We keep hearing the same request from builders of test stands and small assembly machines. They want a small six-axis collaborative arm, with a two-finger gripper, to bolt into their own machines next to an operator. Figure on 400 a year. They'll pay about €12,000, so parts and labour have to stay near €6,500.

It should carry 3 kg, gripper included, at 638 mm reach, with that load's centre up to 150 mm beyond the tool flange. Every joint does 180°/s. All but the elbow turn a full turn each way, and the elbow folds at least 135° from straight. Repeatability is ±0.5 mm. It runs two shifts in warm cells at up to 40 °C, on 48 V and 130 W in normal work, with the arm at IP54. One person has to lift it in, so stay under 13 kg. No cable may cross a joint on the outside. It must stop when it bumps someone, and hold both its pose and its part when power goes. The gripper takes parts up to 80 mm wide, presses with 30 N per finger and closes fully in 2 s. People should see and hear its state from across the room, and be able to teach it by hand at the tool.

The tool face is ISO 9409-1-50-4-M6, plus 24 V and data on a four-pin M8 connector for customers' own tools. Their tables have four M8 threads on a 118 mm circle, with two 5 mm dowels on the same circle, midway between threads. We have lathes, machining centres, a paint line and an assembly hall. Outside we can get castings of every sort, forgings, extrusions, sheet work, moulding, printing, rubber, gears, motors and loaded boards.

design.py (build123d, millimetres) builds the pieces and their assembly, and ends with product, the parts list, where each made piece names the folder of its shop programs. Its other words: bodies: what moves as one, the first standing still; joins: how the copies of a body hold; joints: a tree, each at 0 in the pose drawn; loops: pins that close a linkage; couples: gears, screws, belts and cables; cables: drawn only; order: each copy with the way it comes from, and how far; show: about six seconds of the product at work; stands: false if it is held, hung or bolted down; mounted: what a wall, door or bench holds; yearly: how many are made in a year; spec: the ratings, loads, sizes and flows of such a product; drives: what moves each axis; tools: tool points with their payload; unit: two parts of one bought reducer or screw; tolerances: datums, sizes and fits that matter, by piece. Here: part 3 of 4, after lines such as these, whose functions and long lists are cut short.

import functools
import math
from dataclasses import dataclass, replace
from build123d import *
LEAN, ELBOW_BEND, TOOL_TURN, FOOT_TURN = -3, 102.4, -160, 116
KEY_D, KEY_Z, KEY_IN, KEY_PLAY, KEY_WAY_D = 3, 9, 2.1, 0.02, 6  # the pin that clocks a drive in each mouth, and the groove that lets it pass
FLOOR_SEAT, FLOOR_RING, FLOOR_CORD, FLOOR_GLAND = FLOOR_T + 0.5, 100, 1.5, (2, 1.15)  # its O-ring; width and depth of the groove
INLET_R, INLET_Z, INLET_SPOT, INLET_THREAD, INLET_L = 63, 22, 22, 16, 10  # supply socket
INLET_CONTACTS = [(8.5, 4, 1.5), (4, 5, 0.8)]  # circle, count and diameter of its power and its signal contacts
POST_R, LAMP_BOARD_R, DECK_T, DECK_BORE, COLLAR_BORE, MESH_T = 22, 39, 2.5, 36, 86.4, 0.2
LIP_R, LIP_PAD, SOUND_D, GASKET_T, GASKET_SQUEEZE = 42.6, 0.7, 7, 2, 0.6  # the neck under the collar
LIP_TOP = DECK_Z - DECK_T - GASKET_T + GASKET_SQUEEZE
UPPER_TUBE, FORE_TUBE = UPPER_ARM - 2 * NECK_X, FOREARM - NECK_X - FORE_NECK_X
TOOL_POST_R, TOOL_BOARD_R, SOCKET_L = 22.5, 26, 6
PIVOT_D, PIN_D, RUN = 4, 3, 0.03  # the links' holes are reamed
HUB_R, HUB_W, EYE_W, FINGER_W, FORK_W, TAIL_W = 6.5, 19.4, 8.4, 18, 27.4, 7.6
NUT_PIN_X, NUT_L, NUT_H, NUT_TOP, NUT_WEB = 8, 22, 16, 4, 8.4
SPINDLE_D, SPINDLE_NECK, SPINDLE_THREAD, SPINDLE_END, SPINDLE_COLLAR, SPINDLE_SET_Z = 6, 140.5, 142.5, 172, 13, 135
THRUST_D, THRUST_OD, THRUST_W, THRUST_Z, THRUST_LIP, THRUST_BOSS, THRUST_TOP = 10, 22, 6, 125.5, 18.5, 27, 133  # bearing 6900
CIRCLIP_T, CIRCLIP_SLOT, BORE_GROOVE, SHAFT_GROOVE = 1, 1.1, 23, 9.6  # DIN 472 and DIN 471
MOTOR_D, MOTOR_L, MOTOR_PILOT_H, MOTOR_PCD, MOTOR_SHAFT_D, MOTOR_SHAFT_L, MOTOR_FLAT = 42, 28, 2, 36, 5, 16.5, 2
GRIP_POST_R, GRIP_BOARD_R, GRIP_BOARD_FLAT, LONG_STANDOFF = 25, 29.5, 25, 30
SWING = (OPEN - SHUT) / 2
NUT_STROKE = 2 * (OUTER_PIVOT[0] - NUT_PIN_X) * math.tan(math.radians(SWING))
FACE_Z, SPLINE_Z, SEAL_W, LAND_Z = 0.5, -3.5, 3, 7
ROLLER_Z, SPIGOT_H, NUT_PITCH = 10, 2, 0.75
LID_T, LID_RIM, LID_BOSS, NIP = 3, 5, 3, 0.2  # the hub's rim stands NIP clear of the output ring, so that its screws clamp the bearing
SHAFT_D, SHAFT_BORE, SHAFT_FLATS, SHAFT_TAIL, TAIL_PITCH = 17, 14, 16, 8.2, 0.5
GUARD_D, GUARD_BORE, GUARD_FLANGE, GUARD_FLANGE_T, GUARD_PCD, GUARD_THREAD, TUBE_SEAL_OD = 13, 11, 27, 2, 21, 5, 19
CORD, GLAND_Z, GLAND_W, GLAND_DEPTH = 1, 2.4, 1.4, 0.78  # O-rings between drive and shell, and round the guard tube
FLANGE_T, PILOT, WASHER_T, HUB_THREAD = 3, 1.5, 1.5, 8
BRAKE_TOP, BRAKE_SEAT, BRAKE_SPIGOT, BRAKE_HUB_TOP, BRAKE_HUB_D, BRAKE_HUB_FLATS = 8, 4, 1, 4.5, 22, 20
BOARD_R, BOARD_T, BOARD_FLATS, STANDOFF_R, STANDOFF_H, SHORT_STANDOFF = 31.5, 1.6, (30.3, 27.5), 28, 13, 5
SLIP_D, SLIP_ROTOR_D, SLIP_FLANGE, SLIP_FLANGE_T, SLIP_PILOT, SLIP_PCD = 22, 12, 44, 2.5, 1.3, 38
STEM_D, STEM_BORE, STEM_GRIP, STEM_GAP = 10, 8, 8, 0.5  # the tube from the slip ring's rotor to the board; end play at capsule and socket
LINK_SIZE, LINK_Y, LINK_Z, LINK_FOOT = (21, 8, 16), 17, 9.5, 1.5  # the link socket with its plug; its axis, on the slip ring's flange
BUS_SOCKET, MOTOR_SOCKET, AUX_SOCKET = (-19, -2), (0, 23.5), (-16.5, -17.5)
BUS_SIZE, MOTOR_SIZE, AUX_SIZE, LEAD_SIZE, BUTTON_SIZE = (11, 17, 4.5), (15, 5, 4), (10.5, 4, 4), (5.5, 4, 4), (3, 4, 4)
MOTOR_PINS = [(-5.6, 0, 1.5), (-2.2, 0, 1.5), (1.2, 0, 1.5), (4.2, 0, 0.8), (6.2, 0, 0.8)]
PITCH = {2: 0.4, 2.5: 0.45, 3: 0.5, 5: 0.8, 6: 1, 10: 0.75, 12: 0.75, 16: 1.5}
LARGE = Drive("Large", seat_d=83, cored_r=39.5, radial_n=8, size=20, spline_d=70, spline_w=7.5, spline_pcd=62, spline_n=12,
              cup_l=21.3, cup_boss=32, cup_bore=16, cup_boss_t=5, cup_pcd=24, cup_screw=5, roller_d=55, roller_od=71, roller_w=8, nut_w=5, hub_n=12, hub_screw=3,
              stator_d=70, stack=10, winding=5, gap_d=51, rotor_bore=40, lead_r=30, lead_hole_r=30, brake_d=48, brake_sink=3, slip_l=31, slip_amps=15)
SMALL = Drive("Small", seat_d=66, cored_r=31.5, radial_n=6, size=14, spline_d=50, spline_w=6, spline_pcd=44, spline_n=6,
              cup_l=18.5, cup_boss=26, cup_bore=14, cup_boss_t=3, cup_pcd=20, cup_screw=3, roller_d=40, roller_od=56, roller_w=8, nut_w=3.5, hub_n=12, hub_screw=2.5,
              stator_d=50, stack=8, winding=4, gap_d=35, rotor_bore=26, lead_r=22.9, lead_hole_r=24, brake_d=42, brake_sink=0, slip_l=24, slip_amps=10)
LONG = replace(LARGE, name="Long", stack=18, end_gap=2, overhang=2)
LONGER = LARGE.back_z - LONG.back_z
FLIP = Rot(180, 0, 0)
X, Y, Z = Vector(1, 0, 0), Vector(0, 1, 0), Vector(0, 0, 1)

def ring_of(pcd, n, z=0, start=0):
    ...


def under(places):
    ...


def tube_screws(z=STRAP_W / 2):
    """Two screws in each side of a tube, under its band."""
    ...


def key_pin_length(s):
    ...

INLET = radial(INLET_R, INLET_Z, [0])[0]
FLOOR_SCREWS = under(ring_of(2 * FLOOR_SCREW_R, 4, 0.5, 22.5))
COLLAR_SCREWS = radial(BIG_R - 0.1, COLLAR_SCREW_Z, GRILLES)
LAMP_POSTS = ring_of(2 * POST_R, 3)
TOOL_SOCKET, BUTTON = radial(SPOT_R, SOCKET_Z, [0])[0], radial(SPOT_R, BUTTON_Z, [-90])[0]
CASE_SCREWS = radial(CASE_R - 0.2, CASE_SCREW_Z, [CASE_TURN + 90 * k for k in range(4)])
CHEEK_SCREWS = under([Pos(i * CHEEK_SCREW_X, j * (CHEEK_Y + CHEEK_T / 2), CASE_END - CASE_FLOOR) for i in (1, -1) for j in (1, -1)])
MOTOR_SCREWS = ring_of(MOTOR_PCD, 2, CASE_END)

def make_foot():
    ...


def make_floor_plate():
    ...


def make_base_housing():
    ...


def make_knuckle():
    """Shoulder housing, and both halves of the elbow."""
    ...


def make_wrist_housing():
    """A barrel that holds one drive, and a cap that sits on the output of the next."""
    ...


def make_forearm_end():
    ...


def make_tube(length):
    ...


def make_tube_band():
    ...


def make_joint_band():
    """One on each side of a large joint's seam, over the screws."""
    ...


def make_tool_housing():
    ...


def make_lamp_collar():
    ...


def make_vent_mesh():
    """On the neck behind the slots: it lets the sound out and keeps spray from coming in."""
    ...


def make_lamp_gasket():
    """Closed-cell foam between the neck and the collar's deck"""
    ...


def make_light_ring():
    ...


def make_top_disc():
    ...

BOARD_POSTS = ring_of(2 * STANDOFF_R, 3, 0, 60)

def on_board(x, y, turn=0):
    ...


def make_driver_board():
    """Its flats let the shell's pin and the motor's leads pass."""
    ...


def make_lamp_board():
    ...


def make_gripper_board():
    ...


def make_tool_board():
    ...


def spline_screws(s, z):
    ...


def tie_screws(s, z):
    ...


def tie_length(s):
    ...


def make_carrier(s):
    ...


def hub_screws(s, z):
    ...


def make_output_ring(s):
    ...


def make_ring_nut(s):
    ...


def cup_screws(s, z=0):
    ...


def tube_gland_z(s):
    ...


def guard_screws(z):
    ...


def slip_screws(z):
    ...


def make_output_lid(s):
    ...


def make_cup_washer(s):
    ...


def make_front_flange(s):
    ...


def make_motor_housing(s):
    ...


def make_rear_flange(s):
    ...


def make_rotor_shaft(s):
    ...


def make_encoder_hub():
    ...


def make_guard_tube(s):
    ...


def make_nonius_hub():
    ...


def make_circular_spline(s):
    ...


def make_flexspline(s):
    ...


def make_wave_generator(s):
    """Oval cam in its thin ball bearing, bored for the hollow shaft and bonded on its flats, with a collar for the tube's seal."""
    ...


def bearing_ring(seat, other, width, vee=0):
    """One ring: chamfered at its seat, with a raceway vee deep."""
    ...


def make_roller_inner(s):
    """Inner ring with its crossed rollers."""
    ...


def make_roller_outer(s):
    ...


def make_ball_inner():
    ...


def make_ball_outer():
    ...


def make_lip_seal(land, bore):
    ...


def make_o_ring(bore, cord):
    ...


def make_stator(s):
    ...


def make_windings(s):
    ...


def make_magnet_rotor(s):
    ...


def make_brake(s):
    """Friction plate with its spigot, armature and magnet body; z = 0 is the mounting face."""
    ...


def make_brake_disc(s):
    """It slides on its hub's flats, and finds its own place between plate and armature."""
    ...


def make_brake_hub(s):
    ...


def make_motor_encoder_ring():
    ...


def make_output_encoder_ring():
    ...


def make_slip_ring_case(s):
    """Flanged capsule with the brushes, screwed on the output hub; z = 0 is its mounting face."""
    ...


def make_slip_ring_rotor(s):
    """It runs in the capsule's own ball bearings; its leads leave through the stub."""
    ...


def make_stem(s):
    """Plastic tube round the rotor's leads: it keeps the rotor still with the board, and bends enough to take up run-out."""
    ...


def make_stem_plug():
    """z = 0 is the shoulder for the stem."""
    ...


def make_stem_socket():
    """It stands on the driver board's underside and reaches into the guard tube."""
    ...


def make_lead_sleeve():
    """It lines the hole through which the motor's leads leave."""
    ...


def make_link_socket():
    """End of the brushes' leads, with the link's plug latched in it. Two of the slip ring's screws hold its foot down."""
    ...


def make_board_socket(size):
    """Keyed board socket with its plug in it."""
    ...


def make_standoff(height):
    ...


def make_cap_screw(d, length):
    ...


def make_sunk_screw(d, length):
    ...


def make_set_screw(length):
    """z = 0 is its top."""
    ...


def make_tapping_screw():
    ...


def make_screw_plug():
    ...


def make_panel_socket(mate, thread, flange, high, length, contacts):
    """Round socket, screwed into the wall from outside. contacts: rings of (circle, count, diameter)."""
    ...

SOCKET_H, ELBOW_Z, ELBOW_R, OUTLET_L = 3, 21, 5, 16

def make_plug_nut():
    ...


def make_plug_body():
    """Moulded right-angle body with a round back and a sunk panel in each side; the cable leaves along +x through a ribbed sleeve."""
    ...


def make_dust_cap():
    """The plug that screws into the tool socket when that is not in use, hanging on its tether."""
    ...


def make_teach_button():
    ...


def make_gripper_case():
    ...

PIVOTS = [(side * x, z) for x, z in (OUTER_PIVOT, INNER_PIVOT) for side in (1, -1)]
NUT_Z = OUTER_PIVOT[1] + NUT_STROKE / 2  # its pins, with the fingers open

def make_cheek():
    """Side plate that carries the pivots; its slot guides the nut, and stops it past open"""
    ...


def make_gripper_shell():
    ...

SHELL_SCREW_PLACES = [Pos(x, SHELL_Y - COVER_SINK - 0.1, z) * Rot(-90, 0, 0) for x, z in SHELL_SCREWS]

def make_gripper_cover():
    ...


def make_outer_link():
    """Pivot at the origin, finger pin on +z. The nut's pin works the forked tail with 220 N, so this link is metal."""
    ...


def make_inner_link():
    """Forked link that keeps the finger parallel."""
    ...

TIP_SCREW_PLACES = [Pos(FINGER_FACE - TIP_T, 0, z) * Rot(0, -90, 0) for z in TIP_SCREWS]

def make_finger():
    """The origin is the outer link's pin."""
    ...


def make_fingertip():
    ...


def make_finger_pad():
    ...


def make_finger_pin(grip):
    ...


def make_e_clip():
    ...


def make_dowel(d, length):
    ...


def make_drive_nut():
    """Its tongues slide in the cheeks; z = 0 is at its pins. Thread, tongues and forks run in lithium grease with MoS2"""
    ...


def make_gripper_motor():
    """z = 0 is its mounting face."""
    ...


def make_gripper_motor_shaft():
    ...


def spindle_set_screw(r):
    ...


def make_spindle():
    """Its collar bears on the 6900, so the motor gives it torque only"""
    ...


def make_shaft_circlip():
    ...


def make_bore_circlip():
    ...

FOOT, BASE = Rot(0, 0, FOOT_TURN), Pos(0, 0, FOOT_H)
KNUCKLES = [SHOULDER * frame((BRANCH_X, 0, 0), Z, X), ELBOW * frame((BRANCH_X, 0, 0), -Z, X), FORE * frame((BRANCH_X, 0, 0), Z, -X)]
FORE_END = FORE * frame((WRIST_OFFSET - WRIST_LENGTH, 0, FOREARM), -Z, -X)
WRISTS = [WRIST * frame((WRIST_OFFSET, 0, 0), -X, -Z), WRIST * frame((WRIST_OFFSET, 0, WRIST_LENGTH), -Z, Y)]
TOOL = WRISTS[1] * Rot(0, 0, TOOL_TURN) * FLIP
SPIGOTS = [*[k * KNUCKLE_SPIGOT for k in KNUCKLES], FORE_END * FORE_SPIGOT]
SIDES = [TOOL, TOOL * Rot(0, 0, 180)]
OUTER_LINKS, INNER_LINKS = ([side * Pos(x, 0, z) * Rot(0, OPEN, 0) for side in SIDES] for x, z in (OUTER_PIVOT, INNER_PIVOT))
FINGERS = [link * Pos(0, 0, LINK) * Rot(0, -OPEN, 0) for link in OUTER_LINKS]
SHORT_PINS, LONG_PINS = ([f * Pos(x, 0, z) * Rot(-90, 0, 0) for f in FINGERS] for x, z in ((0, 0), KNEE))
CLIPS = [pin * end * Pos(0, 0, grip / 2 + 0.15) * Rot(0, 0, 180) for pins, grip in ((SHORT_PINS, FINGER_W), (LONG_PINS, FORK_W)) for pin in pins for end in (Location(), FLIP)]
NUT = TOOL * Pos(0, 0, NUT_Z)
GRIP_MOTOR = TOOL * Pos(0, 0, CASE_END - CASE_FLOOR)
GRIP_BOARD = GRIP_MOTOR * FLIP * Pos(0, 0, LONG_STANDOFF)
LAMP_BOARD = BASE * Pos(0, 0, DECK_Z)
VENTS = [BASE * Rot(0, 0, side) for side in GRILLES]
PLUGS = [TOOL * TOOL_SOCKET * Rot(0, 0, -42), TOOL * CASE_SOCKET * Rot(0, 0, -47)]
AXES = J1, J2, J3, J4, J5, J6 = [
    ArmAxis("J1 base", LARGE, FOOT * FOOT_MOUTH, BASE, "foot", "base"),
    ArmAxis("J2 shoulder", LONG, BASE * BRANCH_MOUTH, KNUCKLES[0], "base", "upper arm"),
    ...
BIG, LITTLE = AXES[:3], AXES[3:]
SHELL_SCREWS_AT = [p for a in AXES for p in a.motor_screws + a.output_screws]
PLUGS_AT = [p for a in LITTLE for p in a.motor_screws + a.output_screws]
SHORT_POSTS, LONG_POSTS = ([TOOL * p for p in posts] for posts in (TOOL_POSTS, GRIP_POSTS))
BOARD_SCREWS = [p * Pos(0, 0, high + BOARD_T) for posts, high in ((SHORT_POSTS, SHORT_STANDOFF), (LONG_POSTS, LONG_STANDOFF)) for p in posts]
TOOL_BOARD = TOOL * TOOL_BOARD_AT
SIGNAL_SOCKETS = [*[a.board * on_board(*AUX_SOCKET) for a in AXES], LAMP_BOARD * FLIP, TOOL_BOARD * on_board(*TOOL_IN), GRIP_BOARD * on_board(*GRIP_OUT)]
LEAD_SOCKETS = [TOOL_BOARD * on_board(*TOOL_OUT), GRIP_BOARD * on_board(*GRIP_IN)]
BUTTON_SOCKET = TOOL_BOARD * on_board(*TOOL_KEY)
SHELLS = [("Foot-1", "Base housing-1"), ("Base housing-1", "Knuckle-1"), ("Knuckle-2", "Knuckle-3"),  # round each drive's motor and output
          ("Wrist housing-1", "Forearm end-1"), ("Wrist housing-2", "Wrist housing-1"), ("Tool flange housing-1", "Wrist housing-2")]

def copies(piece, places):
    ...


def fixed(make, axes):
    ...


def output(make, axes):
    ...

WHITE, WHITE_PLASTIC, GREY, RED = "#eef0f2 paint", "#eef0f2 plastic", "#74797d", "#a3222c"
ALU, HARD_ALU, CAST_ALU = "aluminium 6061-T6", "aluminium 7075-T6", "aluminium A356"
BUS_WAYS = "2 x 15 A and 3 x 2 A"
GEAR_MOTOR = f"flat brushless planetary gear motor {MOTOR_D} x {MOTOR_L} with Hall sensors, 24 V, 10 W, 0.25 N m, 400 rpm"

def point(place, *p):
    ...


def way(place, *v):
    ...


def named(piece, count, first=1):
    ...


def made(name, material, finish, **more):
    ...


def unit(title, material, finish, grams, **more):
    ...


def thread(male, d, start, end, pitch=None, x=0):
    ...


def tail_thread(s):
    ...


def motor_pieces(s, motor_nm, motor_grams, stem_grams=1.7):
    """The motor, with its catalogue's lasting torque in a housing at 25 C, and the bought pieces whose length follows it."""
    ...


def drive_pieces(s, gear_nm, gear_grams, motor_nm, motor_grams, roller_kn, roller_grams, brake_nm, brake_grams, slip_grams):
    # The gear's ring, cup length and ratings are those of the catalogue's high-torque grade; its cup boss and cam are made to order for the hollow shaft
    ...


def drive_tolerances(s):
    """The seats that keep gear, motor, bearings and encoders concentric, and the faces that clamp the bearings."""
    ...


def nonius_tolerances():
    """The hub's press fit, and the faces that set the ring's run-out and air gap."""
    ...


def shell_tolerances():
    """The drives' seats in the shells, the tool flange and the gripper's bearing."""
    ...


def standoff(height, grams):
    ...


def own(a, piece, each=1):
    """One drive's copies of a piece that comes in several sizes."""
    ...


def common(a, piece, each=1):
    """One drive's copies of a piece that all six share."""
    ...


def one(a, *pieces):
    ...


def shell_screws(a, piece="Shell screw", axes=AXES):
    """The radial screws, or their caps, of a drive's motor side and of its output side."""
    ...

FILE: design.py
def bodies():
    groups = {
        "foot": ["Foot-1", "Joint band-1"],
        "base": ["Base housing-1", "Lamp collar-1", "Lamp gasket-1", "Light ring-1", "Top disc-1", "Lamp board-1", "Signal socket-7",
                 *named("Joint band", 2, 2), *named("Lamp screw", 3), *named("Collar screw", 2), *named("Vent mesh", 2)],
        "upper arm": [*named("Knuckle", 2), "Upper arm tube-1", *named("Tube band", 2), *named("Tube screw", 16), *named("Joint band", 2, 4)],
        "forearm": ["Knuckle-3", "Forearm tube-1", "Forearm end-1", *named("Tube band", 2, 3), *named("Tube screw", 16, 17), "Joint band-6"],
        "wrist 1": ["Wrist housing-1"],
        "wrist 2": ["Wrist housing-2"],
        "tool": ["Tool flange housing-1", "Tool board-1", "Teach button-1", "Dust cap-1", "Gripper case-1", "Gripper motor-1", "Gripper board-1",
                 *named("Signal socket", 2, 8), "Button socket-1", "Screw bearing outer ring-1", "Bore circlip-1", *named("Gripper shell screw", 6),
                 *[c for p in ("Tool socket", "Lead socket", "Plug nut", "Plug body", "Motor screw", "Cheek", "Gripper shell", "Gripper cover",
                               "Short standoff", "Long standoff") for c in named(p, 2)],
                 *[c for p in ("Board screw", "Case screw", "Cheek screw", "Pivot pin") for c in named(p, 4)]],
        "lead screw": ["Gripper lead screw-1", "Gripper motor shaft-1", "Screw bearing inner ring-1", "Shaft circlip-1", "Motor set screw-1"],
        "nut": ["Drive nut-1", *named("Nut pin", 2)],
    }
    for k in (1, 2):
        groups[f"outer link {k}"], groups[f"inner link {k}"] = [f"Outer link-{k}"], [f"Inner link-{k}"]
        groups[f"finger {k}"] = [*[f"{p}-{k}" for p in ("Finger", "Fingertip", "Finger pad", "Short link pin", "Long link pin")],
                                 *named("Tip screw", 2, 2 * k - 1), *named("E-clip", 2, 2 * k - 1), *named("E-clip", 2, 2 * k + 3)]
    for a in AXES:
        screws, caps = shell_screws(a), shell_screws(a, "Screw cap", LITTLE)
        groups[a.motor_body] += [
            *one(a, "carrier", "crossed roller inner ring", "ring nut", "circular spline", "front flange", "motor stator", "motor windings", "motor housing",
                 "rear flange", "Lead sleeve", "brake", "Driver board", "Bus socket", "Motor socket", "Signal socket", "Stem socket", "Stem plug", "stem", "slip ring rotor"),
            *own(a, "spline screw", a.s.spline_n), *own(a, "tie screw", 4), *common(a, "Bearing outer ring", 2),
            *[c for p in ("Brake screw", "Standoff", "Driver screw") for c in common(a, p, 3)], *screws[0], *caps[0], own(a, "O-ring", 2)[0], own(a, "key pin", 2)[0]]
        groups[a.output_body] += [
            *one(a, "output ring", "lip seal", "crossed roller outer ring", "output hub", "flexspline", "cup clamp", "guard tube", "Nonius hub", "Output encoder ring"),
            *own(a, "cup screw", 8), *own(a, "hub screw", a.s.hub_n), *screws[1], *caps[1], own(a, "O-ring", 2)[1], own(a, "key pin", 2)[1],
            *common(a, "Guard screw", 4), *common(a, "Slip ring screw", 4), *one(a, "slip ring case", "Link socket", "Tube O-ring")]
        groups[f"{a.name} rotor"] = [*one(a, "rotor shaft", "motor rotor", "wave generator", "Tube seal", "brake hub", "brake disc",
                                          "Encoder hub", "Motor encoder ring"), *common(a, "Bearing inner ring", 2)]
    return groups


def drive_joins(a):
    pairs = [("lip seal", "output ring", "press"), ("Tube seal", "wave generator", "press"), ("Nonius hub", "guard tube", "press"), ("Lead sleeve", "rear flange", "press"),
             ("motor stator", "motor housing", "glue"), ("motor rotor", "rotor shaft", "glue"), ("wave generator", "rotor shaft", "glue"),
             ("Motor encoder ring", "Encoder hub", "glue"), ("Output encoder ring", "Nonius hub", "glue"), ("stem", "slip ring rotor", "glue"), ("Stem plug", "stem", "glue"),
             *[(part, "Driver board", "solder") for part in ("Stem socket", "Bus socket", "Motor socket", "Signal socket")]]
    return [*[[*one(a, p, q), how] for p, q, how in pairs], [common(a, "Bearing inner ring", 2)[0], *one(a, "rotor shaft"), "press"],
            *[[pin, shell, "press"] for pin, shell in zip(own(a, "key pin", 2), SHELLS[AXES.index(a)])]]


# ---- Joints. The elbow ends where the wrist would meet the shoulder. Where J2 brings the folded forearm over the lamp or the foot,
# the controller's model of the arm stops it sooner: at 150 degrees of bend with the upper arm upright
# Slip rings let the other axes turn without end; their ranges say one turn each way
RANGES = [(-360, 360), (-360 - LEAN, 360 - LEAN), (-160 - ELBOW_BEND, 160 - ELBOW_BEND), (-360, 360), (-360, 360), (-360, 360)]
GRIP_TURNS = round(360 * NUT_STROKE / PITCH[SPINDLE_D])


def arm_joints(a):
    """The axis, and its motor's rotor, which turns the other way."""
    on, moves = (a.motor_body, a.output_body) if a in BIG else (a.output_body, a.motor_body)
    sense = -1 if a is J3 else 1
    return [{"name": a.name, "type": "hinge", "on": on, "moves": moves, "at": point(a.fixed, 0, 0, ROLLER_Z + a.s.roller_w / 2),
             "axis": way(a.fixed, 0, 0, sense), "range": RANGES[AXES.index(a)]},
            {"name": f"{a.name} rotor", "type": "hinge", "on": a.motor_body, "moves": f"{a.name} rotor",
             "at": point(a.fixed, 0, 0, a.s.stack_z), "axis": way(a.fixed, 0, 0, sense if a in BIG else -sense)}]


def finger_joints(k):
    axis = way(SIDES[k - 1], 0, 1, 0)
    return [{"name": moves, "type": "hinge", "on": on, "moves": moves, "at": point(place[k - 1]), "axis": axis} for moves, on, place in
            ((f"outer link {k}", "tool", OUTER_LINKS), (f"inner link {k}", "tool", INNER_LINKS), (f"finger {k}", f"outer link {k}", FINGERS))]


def finger_loops(k):
    side, tail = SIDES[k - 1], math.radians(SWING)
    return [{"between": [f"inner link {k}", f"finger {k}"], "at": point(LONG_PINS[k - 1]), "axis": way(side, 0, 1, 0)},
            {"between": [f"outer link {k}", "nut"], "type": "slot", "at": point(side, NUT_PIN_X, 0, NUT_Z),
             "axis": way(side, 0, 1, 0), "along": way(side, -math.cos(tail), 0, math.sin(tail))}]


# ---- Cables. Each lies within one link, from plug to plug
# The bus is three leads abreast: 48 V and return, each of 1.5 mm2 in silicone, and a screened 3 x 0.25 mm2 for safe rail and CAN
BUS_LEADS, BUS_D, BUS_PITCH = ("grey plastic", "black rubber", "red plastic"), 3, 3.5
BRUSH_LEAD_D, ROTOR_LEADS_D = 2.2, 5.5  # a slip ring's own leads have the same cores in thin PTFE; the rotor's lie in one bundle


def cable(d, finish, body, *stops):
    """stops: (place, point, direction)."""
    return {"d": d, "finish": finish, "through": [[body, point(place, *p), way(place, *v)] for place, p, v in stops]}


def bus(body, *stops, d=BUS_D):
    """stops: (place, point, direction, the way in which the leads lie abreast)."""
    return [cable(d, finish, body, *[(place, Vector(p) + k * BUS_PITCH * Vector(side).normalized(), v) for place, p, v, side in stops])
            for k, finish in enumerate(BUS_LEADS, -1)]


def backward(stops):
    return [(place, p, [-c for c in v], side) for place, p, v, side in stops[::-1]]


def from_hub(a):
    """From the link socket round the slip ring, toward the output shell's +x. This loop lets the shell come off far enough to unplug it."""
    return [(a.link, (x, y, LINK_Z), v, Z) for x, y, v in ((-LINK_SIZE[0] / 2, LINK_Y, -X), (-26, 0, -Y), (0, -23, X))]


def brush_leads(a):
    """From the side of the slip ring in a half turn into the link socket."""
    r = LINK_Y / 2
    return [(a.link, (x, y, LINK_Z), v, Z) for x, y, v in ((SLIP_D / 2, 0, X), (SLIP_D / 2 + r, r, Y), (LINK_SIZE[0] / 2, LINK_Y, -X))]


def snaked(spigot, length):
    """Slack in a tube, where the leads begin a quarter twist."""
    return [(spigot, (0, y, share * length), Z, side) for y, share, side in ((0, 0.05, X), (13, 0.33, X), (-13, 0.68, X + Y))]


def over_board(a, x=BUS_SOCKET[0] + BUS_SIZE[0] / 2):
    """The leads as they leave the bus socket, or further on."""
    return a.board, (x, 0, BOARD_T + 3), X, Y


def into_cap(a):
    """From a barrel over the output hub's rim into the cap, where the leads turn on edge, and on to the link socket."""
    return [(a.output, (32.5, 0, 28.5), (-1, -0.1, 0.35), (-0.1, 1, 0)), (a.output, (19, -10, 38), (-0.55, -1, 0.3), (-0.6, 0.5, 1)), *backward(from_hub(a))]

def harness():
    black, aux, middle = "black rubber", (*AUX_SOCKET, BOARD_T + AUX_SIZE[2]), AUX_SIZE[2] / 2

    def into(socket, side):
        return socket, (0, side * AUX_SIZE[1] / 2, middle), (0, -side, 0)

    runs = [
        *bus("foot", over_board(J1), (FOOT, (22, 0, 40), (1, 0, -1), -Y), (FOOT * INLET, (0, 0, -INLET_L), Z, -Y)),
        *bus("base", *from_hub(J1), (BASE, (28, 3, 45), (0, 1, 0.15), Z), (BASE, (0, 30, 54), (-1, 0, 0.3), (0.3, 0.6, 1)),
             (BASE, (-27, 12, 64), (0, -1, 0.5), (-1, 0.2, 0.4)), (BASE, (-17, -2, 81), (0.7, 0, 1), (-0.3, -1, 0.2)), *backward([over_board(J2)])),
        # 160 mm in a coil: this lead is plugged in while the lamp still stands 90 mm over its seat
        cable(2, black, "base", (J2.board, aux, Z), (BASE, (-27, 0, 128), (0, -1, 0.4)), (BASE, (0, -22, 142), (1, 0, 0.3)), (BASE, (20, 0, 150), Y),
              (BASE, (10, 17, 152), -X), (BASE, (0, 8, 155), (0, -1, 0.2)), (LAMP_BOARD, (0, 0, -AUX_SIZE[2]), Z)),
        *bus("upper arm", *from_hub(J2), *snaked(SPIGOTS[0], UPPER_TUBE), (SPIGOTS[1], (11, 0, 2), (0.15, 0, -1), -Y),
             *backward([over_board(J3), over_board(J3, 26)])),
        *bus("forearm", *from_hub(J3), *snaked(SPIGOTS[2], FORE_TUBE), (SPIGOTS[3], (6, 0, 0), -Z, -Y), *into_cap(J4)),
        *bus("wrist 1", over_board(J4), over_board(J4, 12), *into_cap(J5)),
        *bus("wrist 2", over_board(J5), over_board(J5, 12), *into_cap(J6)),
        # 150 mm in a coil: this lead is plugged in while J6 still stands 80 mm outside the tool housing
        cable(2, black, "tool", (J6.board, aux, Z), (TOOL, (18.5, 13.5, 60), (-0.6, 1, 0)), (TOOL, (0, 23, 58.5), -X), (TOOL, (-22, 2, 57), -Y),
              (TOOL, (-6, -13, 56), X), (TOOL, (9, 1, 56), Y), (TOOL, (-3, 13, 57), (-1, 0, 0.25)), into(SIGNAL_SOCKETS[7], -1)),
        cable(1.5, black, "tool", (PLUGS[0], (0, 0, -SOCKET_L), -Z), (TOOL, (20.5, -1.5, 60.5), (-1, 0, 0.3)), into(LEAD_SOCKETS[0], 1)),
        *[cable(1, finish, "tool", (TOOL * BUTTON, (-3, -1 + side, -16), -Z), into(BUTTON_SOCKET * Pos(0.625 * side, 0), 1)) for side, finish in ((1, black), (-1, "red plastic"))],
        cable(1.5, black, "tool", (PLUGS[1], (0, 0, -SOCKET_L), -Z), (TOOL, (22.6, -1.8, 95.5), (0.15, -1, 0)), (TOOL, (27, -8.5, 91), (0.1, -0.4, -1)), into(LEAD_SOCKETS[1], -1)),
        cable(2, black, "tool", (GRIP_MOTOR, (-MOTOR_D / 2, 0, -20), -X), (GRIP_MOTOR, (-29.5, 0, -27.5), -Z),
              (GRIP_BOARD, (-23.4, 0, BOARD_T + middle), X), into(SIGNAL_SOCKETS[8], 1)),
        cable(5, black, "tool", (PLUGS[0], (OUTLET_L, 0, ELBOW_Z), X), (TOOL, (53, -24, 41.5), (-0.2, -1, 0)), (TOOL, (53.5, -40, 57), (0.2, 0, 1)),
              (TOOL, (55.5, -25.5, 73.5), (-0.2, 1, 0.25)), (PLUGS[1], (OUTLET_L, 0, ELBOW_Z), -X)),
    ]
    for a in AXES:
        plug, face, bow = STANDOFF_H + BOARD_T + middle, MOTOR_SOCKET[1] + MOTOR_SIZE[1] / 2, 5.2
        runs += [*bus(a.output_body, *brush_leads(a), d=BRUSH_LEAD_D),
                 cable(ROTOR_LEADS_D, black, a.motor_body, (a.stem, (0, 0, STEM_GRIP), Z), (a.stem, (0, 0, a.s.stem_l - STEM_GRIP), Z)),
                 *[cable(1.5, "red plastic", a.motor_body, (a.rear, (1.6 * k, a.s.lead_r, -FLANGE_T - PILOT - 1), Z), (a.rear, (1.6 * k, a.s.lead_r + 0.5, -1), (0, 0.2, 1)),
                         (a.rear, (x, face + bow, plug - bow), Z), (a.rear, (x, face, plug), -Y)) for k, (x, y, hole) in enumerate(MOTOR_PINS[:3], -1)],
                 cable(1.2, "blue plastic", a.motor_body, (a.rear, (5.2, a.s.brake_d / 2 - 0.6, 5), Y), (a.rear, (5.2, face + bow, plug - bow), Z), (a.rear, (5.2, face, plug), -Y))]
    return runs


# ---- Order of assembly
def put(names, place=None, travel=0, v=(0, 0, 1)):
    step = {"put": [names] if isinstance(names, str) else names}
    return step | ({"from": way(place, *v), "travel": travel} if travel else {})


def each(names, places, travel=12, v=(0, 0, 1)):
    return [put(name, place, travel, v) for name, place in zip(names, places)]


def stretched_on(names):
    return {"put": names, "in_place": "opened"}  # closed rubber rings, stretched over what lies in their way


def aside(name, steps, place, travel, v=(0, 0, 1)):
    return [{"group": name, "steps": steps}, put("@" + name, place, travel, v)]


def farther(a, travel):
    """A way in that passes the motor."""
    return travel + LONGER if a.s is LONG else travel


def drive_steps(a):
    """A drive is built aside: output first, then motor, brake, encoders, slip ring and board. Its zero is stored with both keyways in line.
    A tapered thimble leads the guard tube through its seals; the tube's flange lies on the press's anvil while the nonius hub goes on."""
    out, back, n = a.fixed, a.mouth, a.name
    front_ball, rear_ball = ([i, o] for i, o in zip(common(a, "Bearing inner ring", 2), common(a, "Bearing outer ring", 2)))
    return [
        put(one(a, "carrier")),
        *aside(f"{n} ring", [put(one(a, "output ring")), put(one(a, "lip seal"), back, 6)], out, 30),
        put(one(a, "crossed roller inner ring", "crossed roller outer ring"), out, 16),
        put(one(a, "ring nut"), out, 8),
        *aside(f"{n} cup", [put(one(a, "output hub")), stretched_on(one(a, "Tube O-ring")), put(one(a, "flexspline"), back, 8), put(one(a, "cup clamp"), back, 30),
                            put(own(a, "cup screw", 8), back, 40)], out, 40),
        put(own(a, "hub screw", a.s.hub_n), out, 20),
        put(one(a, "circular spline"), back, 15),
        *aside(f"{n} shaft", [put(one(a, "rotor shaft")), put(one(a, "motor rotor"), back, farther(a, 35)), put(front_ball, out, 16),
                              put(one(a, "front flange"), out, 16), put(one(a, "wave generator"), out, 12), put(one(a, "Tube seal"), out, 6)], back, 20),
        put(own(a, "spline screw", a.s.spline_n), back, farther(a, 60)),
        *aside(f"{n} stator", [put(one(a, "motor housing")), put(one(a, "motor stator", "motor windings"), back, farther(a, 28))], back, farther(a, 45)),
        *aside(f"{n} rear", [put(one(a, "rear flange")), put(one(a, "Lead sleeve"), back, 5)], back, 22),
        put(own(a, "tie screw", 4), back, farther(a, 50)),
        put(rear_ball, back, 20),
        put(one(a, "brake hub"), back, 15),
        put(one(a, "brake", "brake disc"), back, 15),
        put(common(a, "Brake screw", 3), back, 18),
        *aside(f"{n} motor ring", [put(one(a, "Encoder hub")), put(one(a, "Motor encoder ring"), back, 4)], back, 8),
        put(one(a, "guard tube"), out, farther(a, 85)),
        put(common(a, "Guard screw", 4), out, 12),
        *aside(f"{n} nonius", [put(one(a, "Nonius hub")), put(one(a, "Output encoder ring"), back, 4)], back, 6),
        *aside(f"{n} slip ring", [put(one(a, "slip ring case", "slip ring rotor")), put(one(a, "stem"), back, 12), put(one(a, "Stem plug"), back, 12)], out, farther(a, 85)),
        put(one(a, "Link socket"), out, 32),
        put(common(a, "Slip ring screw", 4), out, 40),
        put(common(a, "Standoff", 3), back, 16),
        *aside(f"{n} board", [put(one(a, "Driver board")), put(one(a, "Bus socket", "Signal socket", "Motor socket"), back, 5),
                              put(one(a, "Stem socket"), out, 5)], back, 20),
        put(common(a, "Driver screw", 3), back, 12),
        stretched_on(own(a, "O-ring", 2)),
    ]


def screwed(a, side):
    """The radial screws of the motor side (0) or the output side (1), and the caps over them."""
    places = (a.motor_screws, a.output_screws)[side]
    return [*each(shell_screws(a)[side], places), *each(shell_screws(a, "Screw cap", LITTLE)[side], places, 4)]


def fitted(a):
    return [*aside(f"{a.name} drive", drive_steps(a), a.fixed, farther(a, 65)), *screwed(a, 0)]


def pinned(shell):
    """A shell's key pins are pressed in from inside its mouths."""
    return [put(pin, place, 8) for a, shells in zip(AXES, SHELLS) for pin, place, other in zip(own(a, "key pin", 2), a.key_pins, shells) if other == shell]


def shell_steps(shell):
    return [put(shell), *pinned(shell)]


def link_steps(first, tube, last, k):
    return [*shell_steps(first), put(tube, SPIGOTS[k], 25), *each(named("Tube screw", 8, 8 * k + 1), [SPIGOTS[k] * p for p in tube_screws()]),
            put(last, SPIGOTS[k], 25), *pinned(last), *each(named("Tube screw", 8, 8 * k + 9), [SPIGOTS[k + 1] * p for p in tube_screws()]),
            stretched_on(named("Tube band", 2, k + 1))]


def finger_steps(k):
    finger, side, screws = FINGERS[k - 1], SIDES[k - 1], named("Tip screw", 2, 2 * k - 1)
    tail = math.radians(SWING)
    return [
        put(f"Inner link-{k}", INNER_LINKS[k - 1], 25), put(f"Pivot pin-{k + 2}", side, 35, Y),
        put(f"Outer link-{k}", side, 30, (math.cos(tail), 0, -math.sin(tail))), put(f"Pivot pin-{k}", side, 35, Y),
        *aside(f"finger {k}", [put(f"Finger-{k}"), put(f"Fingertip-{k}", finger, 5, -X), put(screws, finger, 10, -X), put(f"Finger pad-{k}", finger, 4, -X)],
               OUTER_LINKS[k - 1], 25),
        put([f"Short link pin-{k}", f"Long link pin-{k}"], side, 35, Y),
        *[put(f"E-clip-{n}", CLIPS[n - 1], 6, -X) for n in (2 * k - 1, 2 * k, 2 * k + 3, 2 * k + 4)],
    ]


def gripper_steps():
    spindle = [put("Gripper lead screw-1"), put(["Screw bearing inner ring-1", "Screw bearing outer ring-1"], TOOL, 50), put("Shaft circlip-1", TOOL, 45)]
    return [
        put("Gripper case-1"), *aside("lead screw", spindle, TOOL, 100, -Z), put("Bore circlip-1", TOOL, 55, -Z),
        *aside("drive nut", [put("Drive nut-1"), put(named("Nut pin", 2), TOOL, 25, Y)], TOOL, 30),
        *each(named("Cheek", 2), SIDES, 8, Y), put(named("Cheek screw", 4), TOOL, 60, -Z),
        put(["Gripper motor-1", "Gripper motor shaft-1"], TOOL, 70, -Z), put(named("Motor screw", 2), TOOL, 75), put("Motor set screw-1", TOOL, 35, X),
        put("Tool socket-2", PLUGS[1], 14), put(named("Long standoff", 2), TOOL, 50, -Z),
        *aside("gripper board", [put("Gripper board-1"), put(["Lead socket-2", "Signal socket-9"], TOOL, 5, -Z)], TOOL, 20, -Z),
        put(named("Board screw", 2, 3), TOOL, 20, -Z),
        *finger_steps(1), *finger_steps(2),
        *[step for k, side in enumerate(SIDES) for step in (
            put(f"Gripper shell-{k + 1}", side, 36, Y), put(named("Gripper shell screw", 3, 3 * k + 1), side, 12, Y), put(f"Gripper cover-{k + 1}", side, 5, Y))],
    ]


def order():
    lamp = [put("Top disc-1"), put("Light ring-1", BASE, 14, -Z),
            *aside("lamp board", [put("Lamp board-1"), put("Signal socket-7", BASE, 5, -Z)], BASE, 8, -Z),
            put("Lamp collar-1", BASE, 16, -Z), put(named("Lamp screw", 3), BASE, 42, -Z), put("Lamp gasket-1", BASE, 30, -Z)]
    tool = [*shell_steps("Tool flange housing-1"), put(named("Short standoff", 2), TOOL, 78, -Z),
            *aside("tool board", [put("Tool board-1"), put(["Signal socket-8", "Lead socket-1", "Button socket-1"], TOOL, 5, -Z)], TOOL, 72, -Z),
            put(named("Board screw", 2), TOOL, 72, -Z), put("Teach button-1", TOOL * BUTTON, 20),
            put("Tool socket-1", PLUGS[0], 14), put("Dust cap-1", PLUGS[0], 6), *fitted(J6)]
    return [
        *shell_steps("Foot-1"), put("Supply socket-1", FOOT * INLET, 20), *fitted(J1),
        put("Floor O-ring-1", FOOT, 6, -Z), put("Floor plate-1", FOOT, 6, -Z), put(named("Floor screw", 4), FOOT, 12, -Z),
        *aside("base", [*shell_steps("Base housing-1"), *fitted(J2)], J1.output, 65), *screwed(J1, 1),
        *each(named("Vent mesh", 2), VENTS, 8, X), *aside("lamp", lamp, BASE, 30), *each(named("Collar screw", 2), [BASE * p for p in COLLAR_SCREWS]),
        *aside("upper arm", [*link_steps("Knuckle-1", "Upper arm tube-1", "Knuckle-2", 0), *fitted(J3)], J2.output, 65), *screwed(J2, 1),
        *aside("forearm", link_steps("Knuckle-3", "Forearm tube-1", "Forearm end-1", 2), J3.output, 65), *screwed(J3, 1),
        *aside("wrist 1", [*shell_steps("Wrist housing-1"), *fitted(J4)], J4.mouth, 65), *screwed(J4, 1),
        *aside("wrist 2", [*shell_steps("Wrist housing-2"), *fitted(J5)], J5.mouth, 65), *screwed(J5, 1),
        *aside("tool", tool, J6.mouth, 65), *screwed(J6, 1),
        stretched_on(named("Joint band", 6)),
        *aside("gripper", gripper_steps(), TOOL, 12), *each(named("Case screw", 4), [TOOL * p for p in CASE_SCREWS]),
        *[put([f"Plug nut-{k + 1}", f"Plug body-{k + 1}"], place, 14) for k, place in enumerate(PLUGS)],
    ]


if __name__ == "__main__":
    m2x6, m3x8, m3x10, m25x5, m25x8 = make_sunk_screw(2, 6), make_sunk_screw(3, 8), make_cap_screw(3, 10), make_cap_screw(2.5, 5), make_cap_screw(2.5, 8)
    assembly = Compound(children=[
        FOOT * make_foot(),  # Foot-1
        FOOT * Rot(0, 0, 22.5) * Pos(0, 0, 0.5) * FLIP * make_floor_plate(),  # Floor plate-1
        Pos(0, 0, FLOOR_SEAT + FLOOR_GLAND[1] / 2) * make_o_ring(FLOOR_RING, FLOOR_CORD),  # Floor O-ring-1
        *copies(m3x8, [FOOT * p for p in FLOOR_SCREWS]),  # Floor screw
        FOOT * INLET * make_panel_socket(12, INLET_THREAD, 20, 4, INLET_L, INLET_CONTACTS),  # Supply socket-1
        BASE * make_base_housing(),  # Base housing-1
        BASE * make_lamp_collar(),  # Lamp collar-1
        *copies(make_vent_mesh(), VENTS),  # Vent mesh
        BASE * Pos(0, 0, LIP_TOP - GASKET_SQUEEZE) * make_lamp_gasket(),  # Lamp gasket-1
        BASE * make_light_ring(),  # Light ring-1
        BASE * make_top_disc(),  # Top disc-1
        LAMP_BOARD * make_lamp_board(),  # Lamp board-1
        *copies(make_tapping_screw(), under([LAMP_BOARD * Pos(0, 0, -DECK_T) * p for p in LAMP_POSTS])),  # Lamp screw
        *copies(m2x6, [BASE * p for p in COLLAR_SCREWS]),  # Collar screw
        *copies(make_knuckle(), KNUCKLES),  # Knuckle
        SPIGOTS[0] * make_tube(UPPER_TUBE),  # Upper arm tube-1
        SPIGOTS[2] * make_tube(FORE_TUBE),  # Forearm tube-1
        FORE_END * make_forearm_end(),  # Forearm end-1
        *copies(make_wrist_housing(), WRISTS),  # Wrist housing
        TOOL * make_tool_housing(),  # Tool flange housing-1
        *copies(make_joint_band(), [side for a in BIG for side in (a.mouth, a.output)]),  # Joint band
        *copies(make_tube_band(), SPIGOTS),  # Tube band
        *copies(m3x8, [end * p for end in SPIGOTS for p in tube_screws()]),  # Tube screw
        *copies(m3x8, SHELL_SCREWS_AT),  # Shell screw
        *copies(make_screw_plug(), PLUGS_AT),  # Screw cap
        *copies(make_dowel(KEY_D, key_pin_length(LARGE)), [p for a in BIG for p in a.key_pins]),  # Large key pin
        *copies(make_dowel(KEY_D, key_pin_length(SMALL)), [p for a in LITTLE for p in a.key_pins]),  # Small key pin

        *fixed(make_carrier, BIG),  # Large carrier
        *fixed(make_carrier, LITTLE),  # Small carrier
        *output(make_output_ring, BIG),  # Large output ring
        *output(make_output_ring, LITTLE),  # Small output ring
        *copies(make_lip_seal(LARGE.land_d, LARGE.seal_od), [a.output * Pos(0, 0, FACE_Z) for a in BIG]),  # Large lip seal
        *copies(make_lip_seal(SMALL.land_d, SMALL.seal_od), [a.output * Pos(0, 0, FACE_Z) for a in LITTLE]),  # Small lip seal
        *copies(make_o_ring(LARGE.seat_d - 2 * CORD, CORD), [p for a in BIG for p in a.glands]),  # Large O-ring
        *copies(make_o_ring(SMALL.seat_d - 2 * CORD, CORD), [p for a in LITTLE for p in a.glands]),  # Small O-ring
        *copies(make_roller_inner(LARGE), [a.fixed * Pos(0, 0, ROLLER_Z) for a in BIG]),  # Large crossed roller inner ring
        *copies(make_roller_inner(SMALL), [a.fixed * Pos(0, 0, ROLLER_Z) for a in LITTLE]),  # Small crossed roller inner ring
        *copies(make_roller_outer(LARGE), [a.output * Pos(0, 0, ROLLER_Z) for a in BIG]),  # Large crossed roller outer ring
        *copies(make_roller_outer(SMALL), [a.output * Pos(0, 0, ROLLER_Z) for a in LITTLE]),  # Small crossed roller outer ring
        *fixed(make_ring_nut, BIG),  # Large ring nut
        *fixed(make_ring_nut, LITTLE),  # Small ring nut
        *output(make_output_lid, BIG),  # Large output hub
        *output(make_output_lid, LITTLE),  # Small output hub
        *output(make_flexspline, BIG),  # Large flexspline
        *output(make_flexspline, LITTLE),  # Small flexspline
        *copies(make_cup_washer(LARGE), [a.output * Pos(0, 0, a.s.cup_z - a.s.cup_boss_t) * FLIP for a in BIG]),  # Large cup clamp
        *copies(make_cup_washer(SMALL), [a.output * Pos(0, 0, a.s.cup_z - a.s.cup_boss_t) * FLIP for a in LITTLE]),  # Small cup clamp
        *copies(make_cap_screw(5, 14), [a.output * p * FLIP for a in BIG for p in cup_screws(a.s, a.s.cup_z - a.s.cup_boss_t - WASHER_T)]),  # Large cup screw
        *copies(m3x10, [a.output * p * FLIP for a in LITTLE for p in cup_screws(a.s, a.s.cup_z - a.s.cup_boss_t - WASHER_T)]),  # Small cup screw
        *output(make_guard_tube, [J1, J3]),  # Large guard tube
        *output(make_guard_tube, [J2]),  # Long guard tube
        *output(make_guard_tube, LITTLE),  # Small guard tube
        *copies(make_o_ring(GUARD_D, CORD), [a.output * Pos(0, 0, tube_gland_z(a.s) + GLAND_W / 2) for a in AXES]),  # Tube O-ring
        *copies(m2x6, [a.output * p for a in AXES for p in guard_screws(a.s.well_z + GUARD_FLANGE_T)]),  # Guard screw
        *copies(make_lip_seal(GUARD_D, TUBE_SEAL_OD), [a.fixed * Pos(0, 0, SPLINE_Z) for a in AXES]),  # Tube seal
        *copies(make_cap_screw(LARGE.hub_screw, 12), [a.output * p for a in BIG for p in hub_screws(a.s, a.s.ring_top + LID_RIM)]),  # Large hub screw
        *copies(make_cap_screw(SMALL.hub_screw, 12), [a.output * p for a in LITTLE for p in hub_screws(a.s, a.s.ring_top + LID_RIM)]),  # Small hub screw
        *fixed(make_circular_spline, BIG),  # Large circular spline
        *fixed(make_circular_spline, LITTLE),  # Small circular spline
        *fixed(make_wave_generator, BIG),  # Large wave generator
        *fixed(make_wave_generator, LITTLE),  # Small wave generator
        *fixed(make_front_flange, BIG),  # Large front flange
        *fixed(make_front_flange, LITTLE),  # Small front flange
        *copies(make_sunk_screw(3, 16), [a.fixed * p for a in BIG for p in spline_screws(a.s, a.s.front_z - FLANGE_T)]),  # Large spline screw
        *copies(make_sunk_screw(3, 16), [a.fixed * p for a in LITTLE for p in spline_screws(a.s, a.s.front_z - FLANGE_T)]),  # Small spline screw
        *fixed(make_rotor_shaft, [J1, J3]),  # Large rotor shaft
        *fixed(make_rotor_shaft, [J2]),  # Long rotor shaft
        *fixed(make_rotor_shaft, LITTLE),  # Small rotor shaft
        *fixed(make_magnet_rotor, [J1, J3]),  # Large motor rotor
        *fixed(make_magnet_rotor, [J2]),  # Long motor rotor
        *fixed(make_magnet_rotor, LITTLE),  # Small motor rotor
        *fixed(make_stator, [J1, J3]),  # Large motor stator
        *fixed(make_stator, [J2]),  # Long motor stator
        *fixed(make_stator, LITTLE),  # Small motor stator
        *fixed(make_windings, [J1, J3]),  # Large motor windings
        *fixed(make_windings, [J2]),  # Long motor windings
        *fixed(make_windings, LITTLE),  # Small motor windings
        *fixed(make_motor_housing, [J1, J3]),  # Large motor housing
        *fixed(make_motor_housing, [J2]),  # Long motor housing
        *fixed(make_motor_housing, LITTLE),  # Small motor housing
        *copies(make_rear_flange(LARGE), [a.rear for a in BIG]),  # Large rear flange
        *copies(make_rear_flange(SMALL), [a.rear for a in LITTLE]),  # Small rear flange
        *copies(make_cap_screw(3, tie_length(LARGE)), [a.fixed * p for a in [J1, J3] for p in tie_screws(a.s, a.s.back_z)]),  # Large tie screw
        *copies(make_cap_screw(3, tie_length(LONG)), [J2.fixed * p for p in tie_screws(LONG, LONG.back_z)]),  # Long tie screw
        *copies(make_cap_screw(3, tie_length(SMALL)), [a.fixed * p for a in LITTLE for p in tie_screws(a.s, a.s.back_z)]),  # Small tie screw
        *copies(make_ball_inner(), [a.fixed * Pos(0, 0, z) for a in AXES for z in (a.s.front_ball, a.s.rear_ball)]),  # Bearing inner ring
        *copies(make_ball_outer(), [a.fixed * Pos(0, 0, z) for a in AXES for z in (a.s.front_ball, a.s.rear_ball)]),  # Bearing outer ring
        *copies(make_brake(LARGE), [a.brake for a in BIG]),  # Large brake
        *copies(make_brake(SMALL), [a.brake for a in LITTLE]),  # Small brake
        *copies(make_brake_disc(LARGE), [a.brake for a in BIG]),  # Large brake disc
        *copies(make_brake_disc(SMALL), [a.brake for a in LITTLE]),  # Small brake disc
        *copies(make_brake_hub(LARGE), [a.brake for a in BIG]),  # Large brake hub
        *copies(make_brake_hub(SMALL), [a.brake for a in LITTLE]),  # Small brake hub
        *copies(m25x8, [a.brake * p for a in AXES for p in ring_of(a.s.brake_pcd, 3, BRAKE_SEAT)]),  # Brake screw
        *copies(make_encoder_hub(), [a.rear for a in AXES]),  # Encoder hub
        *copies(make_motor_encoder_ring(), [a.rear for a in AXES]),  # Motor encoder ring
        *copies(make_nonius_hub(), [a.rear for a in AXES]),  # Nonius hub
        *copies(make_output_encoder_ring(), [a.rear for a in AXES]),  # Output encoder ring
        *copies(make_standoff(STANDOFF_H), [a.rear * p for a in AXES for p in BOARD_POSTS]),  # Standoff
        *copies(make_driver_board(), [a.board for a in AXES]),  # Driver board
        *copies(m25x5, [a.board * Pos(0, 0, BOARD_T) * p for a in AXES for p in BOARD_POSTS]),  # Driver screw
        *copies(make_slip_ring_case(LARGE), [a.slip for a in BIG]),  # Large slip ring case
        *copies(make_slip_ring_case(SMALL), [a.slip for a in LITTLE]),  # Small slip ring case
        *copies(make_slip_ring_rotor(LARGE), [a.slip for a in BIG]),  # Large slip ring rotor
        *copies(make_slip_ring_rotor(SMALL), [a.slip for a in LITTLE]),  # Small slip ring rotor
        *copies(m25x8, [a.link * p for a in AXES for p in slip_screws(LINK_FOOT)[:2] + slip_screws(0)[2:]]),  # Slip ring screw
        *copies(make_stem(LARGE), [a.stem for a in [J1, J3]]),  # Large stem
        *copies(make_stem(LONG), [J2.stem]),  # Long stem
        *copies(make_stem(SMALL), [a.stem for a in LITTLE]),  # Small stem
        *copies(make_stem_plug(), [a.stem for a in AXES]),  # Stem plug
        *copies(make_stem_socket(), [a.board * FLIP for a in AXES]),  # Stem socket
        *copies(make_lead_sleeve(), [a.rear * Pos(0, a.s.lead_hole_r) for a in AXES]),  # Lead sleeve
        *copies(make_link_socket(), [a.link for a in AXES]),  # Link socket
        *copies(make_board_socket(BUS_SIZE), [a.board * on_board(*BUS_SOCKET) for a in AXES]),  # Bus socket
        *copies(make_board_socket(MOTOR_SIZE), [a.board * on_board(*MOTOR_SOCKET) for a in AXES]),  # Motor socket
        *copies(make_board_socket(AUX_SIZE), SIGNAL_SOCKETS),  # Signal socket
        *copies(make_board_socket(LEAD_SIZE), LEAD_SOCKETS),  # Lead socket
        BUTTON_SOCKET * make_board_socket(BUTTON_SIZE),  # Button socket-1

        TOOL_BOARD * make_tool_board(),  # Tool board-1
        *copies(make_standoff(SHORT_STANDOFF), SHORT_POSTS),  # Short standoff
        *copies(make_standoff(LONG_STANDOFF), LONG_POSTS),  # Long standoff
        *copies(m25x5, BOARD_SCREWS),  # Board screw
        TOOL * BUTTON * make_teach_button(),  # Teach button-1
        *copies(make_panel_socket(8, 10, 12, SOCKET_H, SOCKET_L, [(3.6, 4, 1)]), PLUGS),  # Tool socket
        PLUGS[0] * Rot(0, 0, -25) * make_dust_cap(),  # Dust cap-1
        *copies(make_plug_nut(), PLUGS),  # Plug nut
        *copies(make_plug_body(), PLUGS),  # Plug body

        TOOL * make_gripper_case(),  # Gripper case-1
        *copies(m3x8, [TOOL * p for p in CASE_SCREWS]),  # Case screw
        GRIP_MOTOR * make_gripper_motor(),  # Gripper motor-1
        GRIP_MOTOR * make_gripper_motor_shaft(),  # Gripper motor shaft-1
        TOOL * make_spindle(),  # Gripper lead screw-1
        TOOL * spindle_set_screw(MOTOR_FLAT + 3) * make_set_screw(3),  # Motor set screw-1
        TOOL * Pos(0, 0, THRUST_Z) * bearing_ring(THRUST_D, 13.8, THRUST_W),  # Screw bearing inner ring-1
        TOOL * Pos(0, 0, THRUST_Z) * bearing_ring(THRUST_OD, 13.9, THRUST_W),  # Screw bearing outer ring-1
        TOOL * Pos(0, 0, THRUST_Z + THRUST_W) * make_shaft_circlip(),  # Shaft circlip-1
        TOOL * Pos(0, 0, THRUST_Z - CIRCLIP_T) * make_bore_circlip(),  # Bore circlip-1
        *copies(m3x8, [TOOL * p for p in MOTOR_SCREWS]),  # Motor screw
        GRIP_BOARD * make_gripper_board(),  # Gripper board-1
        *copies(make_cheek(), SIDES),  # Cheek
        *copies(make_sunk_screw(2.5, 10), [TOOL * p for p in CHEEK_SCREWS]),  # Cheek screw
        *copies(make_dowel(PIVOT_D, 30), [TOOL * Pos(x, -15, z) * Rot(-90, 0, 0) for x, z in PIVOTS]),  # Pivot pin
        NUT * make_drive_nut(),  # Drive nut-1
        *copies(make_dowel(PIN_D, 18), [NUT * Pos(x, -9, 0) * Rot(-90, 0, 0) for x in (NUT_PIN_X, -NUT_PIN_X)]),  # Nut pin
        *copies(make_outer_link(), OUTER_LINKS),  # Outer link
        *copies(make_inner_link(), INNER_LINKS),  # Inner link
        *copies(make_finger(), FINGERS),  # Finger
        *copies(make_fingertip(), FINGERS),  # Fingertip
        *copies(make_finger_pad(), FINGERS),  # Finger pad
        *copies(make_sunk_screw(3, 10), [f * p for f in FINGERS for p in TIP_SCREW_PLACES]),  # Tip screw
        *copies(make_finger_pin(FINGER_W), SHORT_PINS),  # Short link pin
        *copies(make_finger_pin(FORK_W), LONG_PINS),  # Long link pin
        *copies(make_e_clip(), CLIPS),  # E-clip
        *copies(make_gripper_shell(), SIDES),  # Gripper shell
        *copies(m3x8, [side * p for side in SIDES for p in SHELL_SCREW_PLACES]),  # Gripper shell screw
        *copies(make_gripper_cover(), SIDES),  # Gripper cover
    ])

product = {
    "name": "Six-axis collaborative robot arm with two-finger gripper",
    "yearly": 400,

    "pieces": {
        **made("Foot", CAST_ALU, WHITE), **made("Base housing", CAST_ALU, WHITE), **made("Knuckle", CAST_ALU, WHITE),
        **made("Forearm end", CAST_ALU, WHITE), **made("Wrist housing", CAST_ALU, WHITE), **made("Tool flange housing", ALU, WHITE),
        **made("Upper arm tube", "aluminium 6063-T6", WHITE), **made("Forearm tube", "aluminium 6063-T6", WHITE),
        **made("Floor plate", "aluminium 5052-H32", "aluminium"), **made("Lamp gasket", "foam", "black rubber"),
        **made("Joint band", "silicone", GREY + " plastic"), **made("Tube band", "silicone", GREY + " plastic"),
        **made("Lamp collar", "ABS", WHITE_PLASTIC), **made("Top disc", "PA12", GREY + " paint"), **made("Light ring", "PC", "#2cf0b0 plastic"),
        **made("Driver board", "FR4", "green plastic"), **made("Lamp board", "FR4", "green plastic"),
        **made("Tool board", "FR4", "green plastic"), **made("Gripper board", "FR4", "green plastic"),
        **made("Gripper case", ALU, "aluminium"), **made("Cheek", ALU, "aluminium"),
        **made("Drive nut", "brass C360", "brass", threads=[thread(False, SPINDLE_D, NUT_TOP, NUT_TOP - NUT_H)]),
        **made("Gripper shell", "ABS", WHITE_PLASTIC), **made("Gripper cover", "ABS", "#8d9599 plastic"),
        **made("Outer link", HARD_ALU, RED + " paint"), **made("Inner link", "PA12", RED + " plastic"),
        **made("Finger", "PA12", RED + " plastic"), **made("Fingertip", "PA12", RED + " plastic"), **made("Finger pad", "TPE", "clear"),
        **made("Short link pin", "stainless steel 303", "stainless steel"), **made("Long link pin", "stainless steel 303", "stainless steel"),
        **drive_pieces(LARGE, 52, (130, 56, 86), 0.75, (89, 103, 57), 7.9, (36, 49), 1.2, (90, 5, 9), (16, 12)),
        **drive_pieces(SMALL, 10, (45, 18, 29), 0.25, (40, 43, 25), 5.7, (27, 38), 0.25, (42, 3, 6), (13, 9)),
        **made("Encoder hub", "free-cutting steel 11SMnPb30", "blackened steel", threads=[thread(False, SHAFT_D, BRAKE_HUB_TOP, BRAKE_TOP, TAIL_PITCH)]),
        **made("Nonius hub", "stainless steel 303", "stainless steel"),
        **made("Gripper lead screw", "stainless steel 303", "bright steel", threads=[thread(True, SPINDLE_D, SPINDLE_THREAD, SPINDLE_END)]),
        # The shoulder's motor is the catalogue's 70 x 18 without Hall sensors, wound to the 70 x 10's 0.104 N m/A, so it has the same speed and board
        **motor_pieces(LONG, 1.25, (161, 110, 113), 2),
        **made("Long guard tube", "stainless steel 303", "stainless steel"), **made("Long motor housing", ALU, "aluminium"),
        **made("Long rotor shaft", "alloy steel 42CrMo4", "bright steel", threads=[tail_thread(LONG)]),
        # All ball bearings have rubbing seals on both sides (2RS); the front 6803 and the tube's seal keep the gear's grease from motor and brake
        "Bearing inner ring": {"bought": "BEARING 6803"},
        "Bearing outer ring": {"bought": "BEARING 6803"},
        "Screw bearing inner ring": {"bought": "BEARING 6900"},
        "Screw bearing outer ring": {"bought": "BEARING 6900"},
        "Shaft circlip": unit("shaft circlip DIN 471 10 x 1, groove 9.6 x 1.1", "spring steel", "blackened spring steel", 0.4, flexible=True),
        "Bore circlip": unit("bore circlip DIN 472 22 x 1, groove 23 x 1.1", "spring steel", "blackened spring steel", 1, flexible=True),
        "Tube seal": unit(f"thin shaft seal {GUARD_D} x {TUBE_SEAL_OD} x {SEAL_W}, NBR", "rubber NBR", "black rubber", 0.6),
        "Tube O-ring": {"bought": f"ORING {GUARD_D}x{CORD}"},
        "Motor encoder ring": unit("magnetic encoder ring 39 x 34 x 2, 20 poles on its face", "bonded neodymium magnet", "black plastic", 3.5),
        "Output encoder ring": unit("magnetic nonius encoder ring 30 x 16 x 1.5, 32 and 31 pole pairs, absolute 18 bit", "bonded ferrite on steel", "nickel", 4.4),
        "Stem plug": unit(f"keyed round cable plug {STEM_D} mm, {BUS_WAYS}", "PA66, brass", "yellow plastic", 1.8),
        "Stem socket": unit(f"keyed round board socket {STEM_D} mm, {BUS_WAYS}", "PA66, brass", "yellow plastic", 1.2),
        "Lead sleeve": unit("insulating sleeve 5.4 x 6.2 x 3", "silicone", "black rubber", 0.03),
        "Link socket": unit(f"keyed screw-down socket with latching plug, {BUS_WAYS}", "PA66, brass", "yellow plastic", 4.5),
        "Bus socket": unit(f"keyed board socket with plug, {BUS_WAYS}", "PA66, brass", "yellow plastic", 2),
        "Motor socket": unit("keyed board socket with plug, side entry, 3 x 15 A and 2 brake pins", "PA66, brass", "white plastic", 1),
        "Signal socket": unit("keyed board socket with plug, 8 pins, 1.25 pitch, 2 A", "PA66, brass", "white plastic", 0.4),
        "Lead socket": unit("keyed board socket with plug, 4 pins, 1.25 pitch, 2 A", "PA66, brass", "white plastic", 0.2),
        "Button socket": unit("keyed board socket with plug, 2 pins, 1.25 pitch, 2 A", "PA66, brass", "white plastic", 0.1),
        "Standoff": standoff(STANDOFF_H, 1.7),
        "Long standoff": standoff(LONG_STANDOFF, 4.3),
        "Short standoff": standoff(SHORT_STANDOFF, 0.6),
        "Supply socket": unit("screw-in hybrid panel socket, size 15, 9 pins: 4 x 14 A and 5 x 3.6 A, 63 V, IP67", "brass, nickel plated", "nickel", 18,
                              threads=[thread(True, INLET_THREAD, 0, -INLET_L)]),
        "Tool socket": unit("screw-in panel socket M8, positionable, 4 pins, 30 V, 3 A, IP67", "brass, nickel plated", "nickel", 4,
                            threads=[thread(True, 10, 0, -SOCKET_L), thread(False, 8, SOCKET_H, SOCKET_H - 6, 1)]),
        "Plug nut": unit("moulded cable plug M8 A, 4 pins, angled, 30 V, 3 A", "brass, nickel plated", "nickel", 3, threads=[thread(True, 8, SOCKET_H, -2, 1)]),
        "Plug body": unit("moulded cable plug M8 A, 4 pins, angled, 30 V, 3 A", "PUR", "black plastic", 3),
        "Dust cap": unit("dust cap M8, male, with tether", "rubber NBR", "black rubber", 0.9),
        "Teach button": unit("short screw-in push button M12 x 0.75, momentary, 2 A, IP65", "stainless steel 304", "stainless steel", 6, threads=[thread(True, 12, 0, -10)]),
        "Vent mesh": unit("self-adhesive acoustic vent mesh 37 x 14, IP54", "polyester fabric", "black fabric", 0.1),
        "Screw cap": unit("ribbed push-in screw cap 7 mm, white", "silicone", "#e4e6e8 plastic", 0.1),
        "Gripper motor": unit(GEAR_MOTOR, "steel, aluminium, copper", "bright steel", 140, threads=[thread(False, 3, 0, -5, x=side * MOTOR_PCD / 2) for side in (1, -1)]),
        "Gripper motor shaft": unit(GEAR_MOTOR, "steel", "bright steel", 4),
        **{f"{use} screw": {"bought": "ISO10642 M3x8"} for use in ("Floor", "Tube", "Shell", "Motor", "Gripper shell")},
        "Case screw": {"bought": "ISO10642 M3x8", "finish": "stainless steel"},
        "Tip screw": unit("countersunk thread-forming screw 3 x 10 for plastics", "steel", "zinc steel", 0.6, threads=[thread(True, 3, -1.9, -10, -1.3)]),
        "Floor O-ring": {"bought": f"ORING {FLOOR_RING}x{FLOOR_CORD}"},
        "Collar screw": {"bought": "ISO10642 M2x6"},
        "Lamp screw": {"bought": "TAPPING 2.9x13"},
        "Brake screw": {"bought": "ISO4762 M2.5x8"},
        "Driver screw": {"bought": "ISO4762 M2.5x5"},
        "Board screw": {"bought": "ISO4762 M2.5x5"},
        "Cheek screw": {"bought": "ISO10642 M2.5x10"},
        "Guard screw": {"bought": "ISO10642 M2x6"},
        "Slip ring screw": {"bought": "ISO4762 M2.5x8"},
        "Motor set screw": {"bought": "ISO4026 M3x3"},
        "Pivot pin": {"bought": "ISO2338 4x30"},
        "Nut pin": {"bought": "ISO2338 3x18"},
        "E-clip": {"bought": "DIN6799 2.3", "finish": "stainless steel"},
    },
    "tolerances": drive_tolerances(LARGE) | drive_tolerances(SMALL) | drive_tolerances(LONG) | nonius_tolerances() | shell_tolerances(),
    "bodies": bodies(),
    # Screws in metal, ring nuts, sockets and the button are set with thread locker, which also seals their holes
    "joins": [
        *[join for a in AXES for join in drive_joins(a)],
        # Bands and the dust cap's tether hold by being stretched on
        *[[f"Joint band-{k + 1}", shell, "press"] for k, shell in enumerate(["Foot-1", *2 * ["Base housing-1"], *named("Knuckle", 3)])],
        *[[f"Tube band-{k + 1}", "Upper arm tube-1" if k < 2 else "Forearm tube-1", "press"] for k in range(4)],
        *[[cap, shell, "press"] for a, shells in zip(AXES, SHELLS) for caps, shell in zip(shell_screws(a, "Screw cap", LITTLE), shells) for cap in caps],
        *[[socket, f"{board} board-1", "solder"] for board, sockets in (("Lamp", ["Signal socket-7"]), ("Tool", ["Signal socket-8", "Lead socket-1", "Button socket-1"]),
                                                                        ("Gripper", ["Signal socket-9", "Lead socket-2"])) for socket in sockets],
        *[[pin, "Drive nut-1", "press"] for pin in named("Nut pin", 2)],
        *[[pin, cheek, "press"] for pin in named("Pivot pin", 4) for cheek in named("Cheek", 2)],
        # Covers and pads sit on transfer tape, and peel off the screws under them
        *[[f"{p}-{k}", f"{q}-{k}", "glue"] for k in (1, 2) for p, q in (("Gripper cover", "Gripper shell"), ("Finger pad", "Fingertip"))],
        *[[mesh, "Base housing-1", "glue"] for mesh in named("Vent mesh", 2)], ["Lamp gasket-1", "Lamp collar-1", "glue"],
        # Epoxy fills the spigots' play and seals them; the screws alone bear the load
        *[[tube, end, "glue"] for tube, ends in (("Upper arm tube-1", named("Knuckle", 2)), ("Forearm tube-1", ("Knuckle-3", "Forearm end-1"))) for end in ends],
        ["Dust cap-1", "Tool socket-1", "press"], ["Light ring-1", "Lamp collar-1", "glue"], ["Light ring-1", "Top disc-1", "glue"],
    ],
    "joints": [
        *[joint for a in AXES for joint in arm_joints(a)],
        {"name": "grip", "type": "hinge", "on": "tool", "moves": "lead screw", "at": point(GRIP_MOTOR), "axis": way(TOOL), "range": [0, GRIP_TURNS]},
        {"name": "nut", "type": "slide", "on": "tool", "moves": "nut", "at": point(NUT), "axis": way(TOOL)},
        *finger_joints(1), *finger_joints(2),
    ],
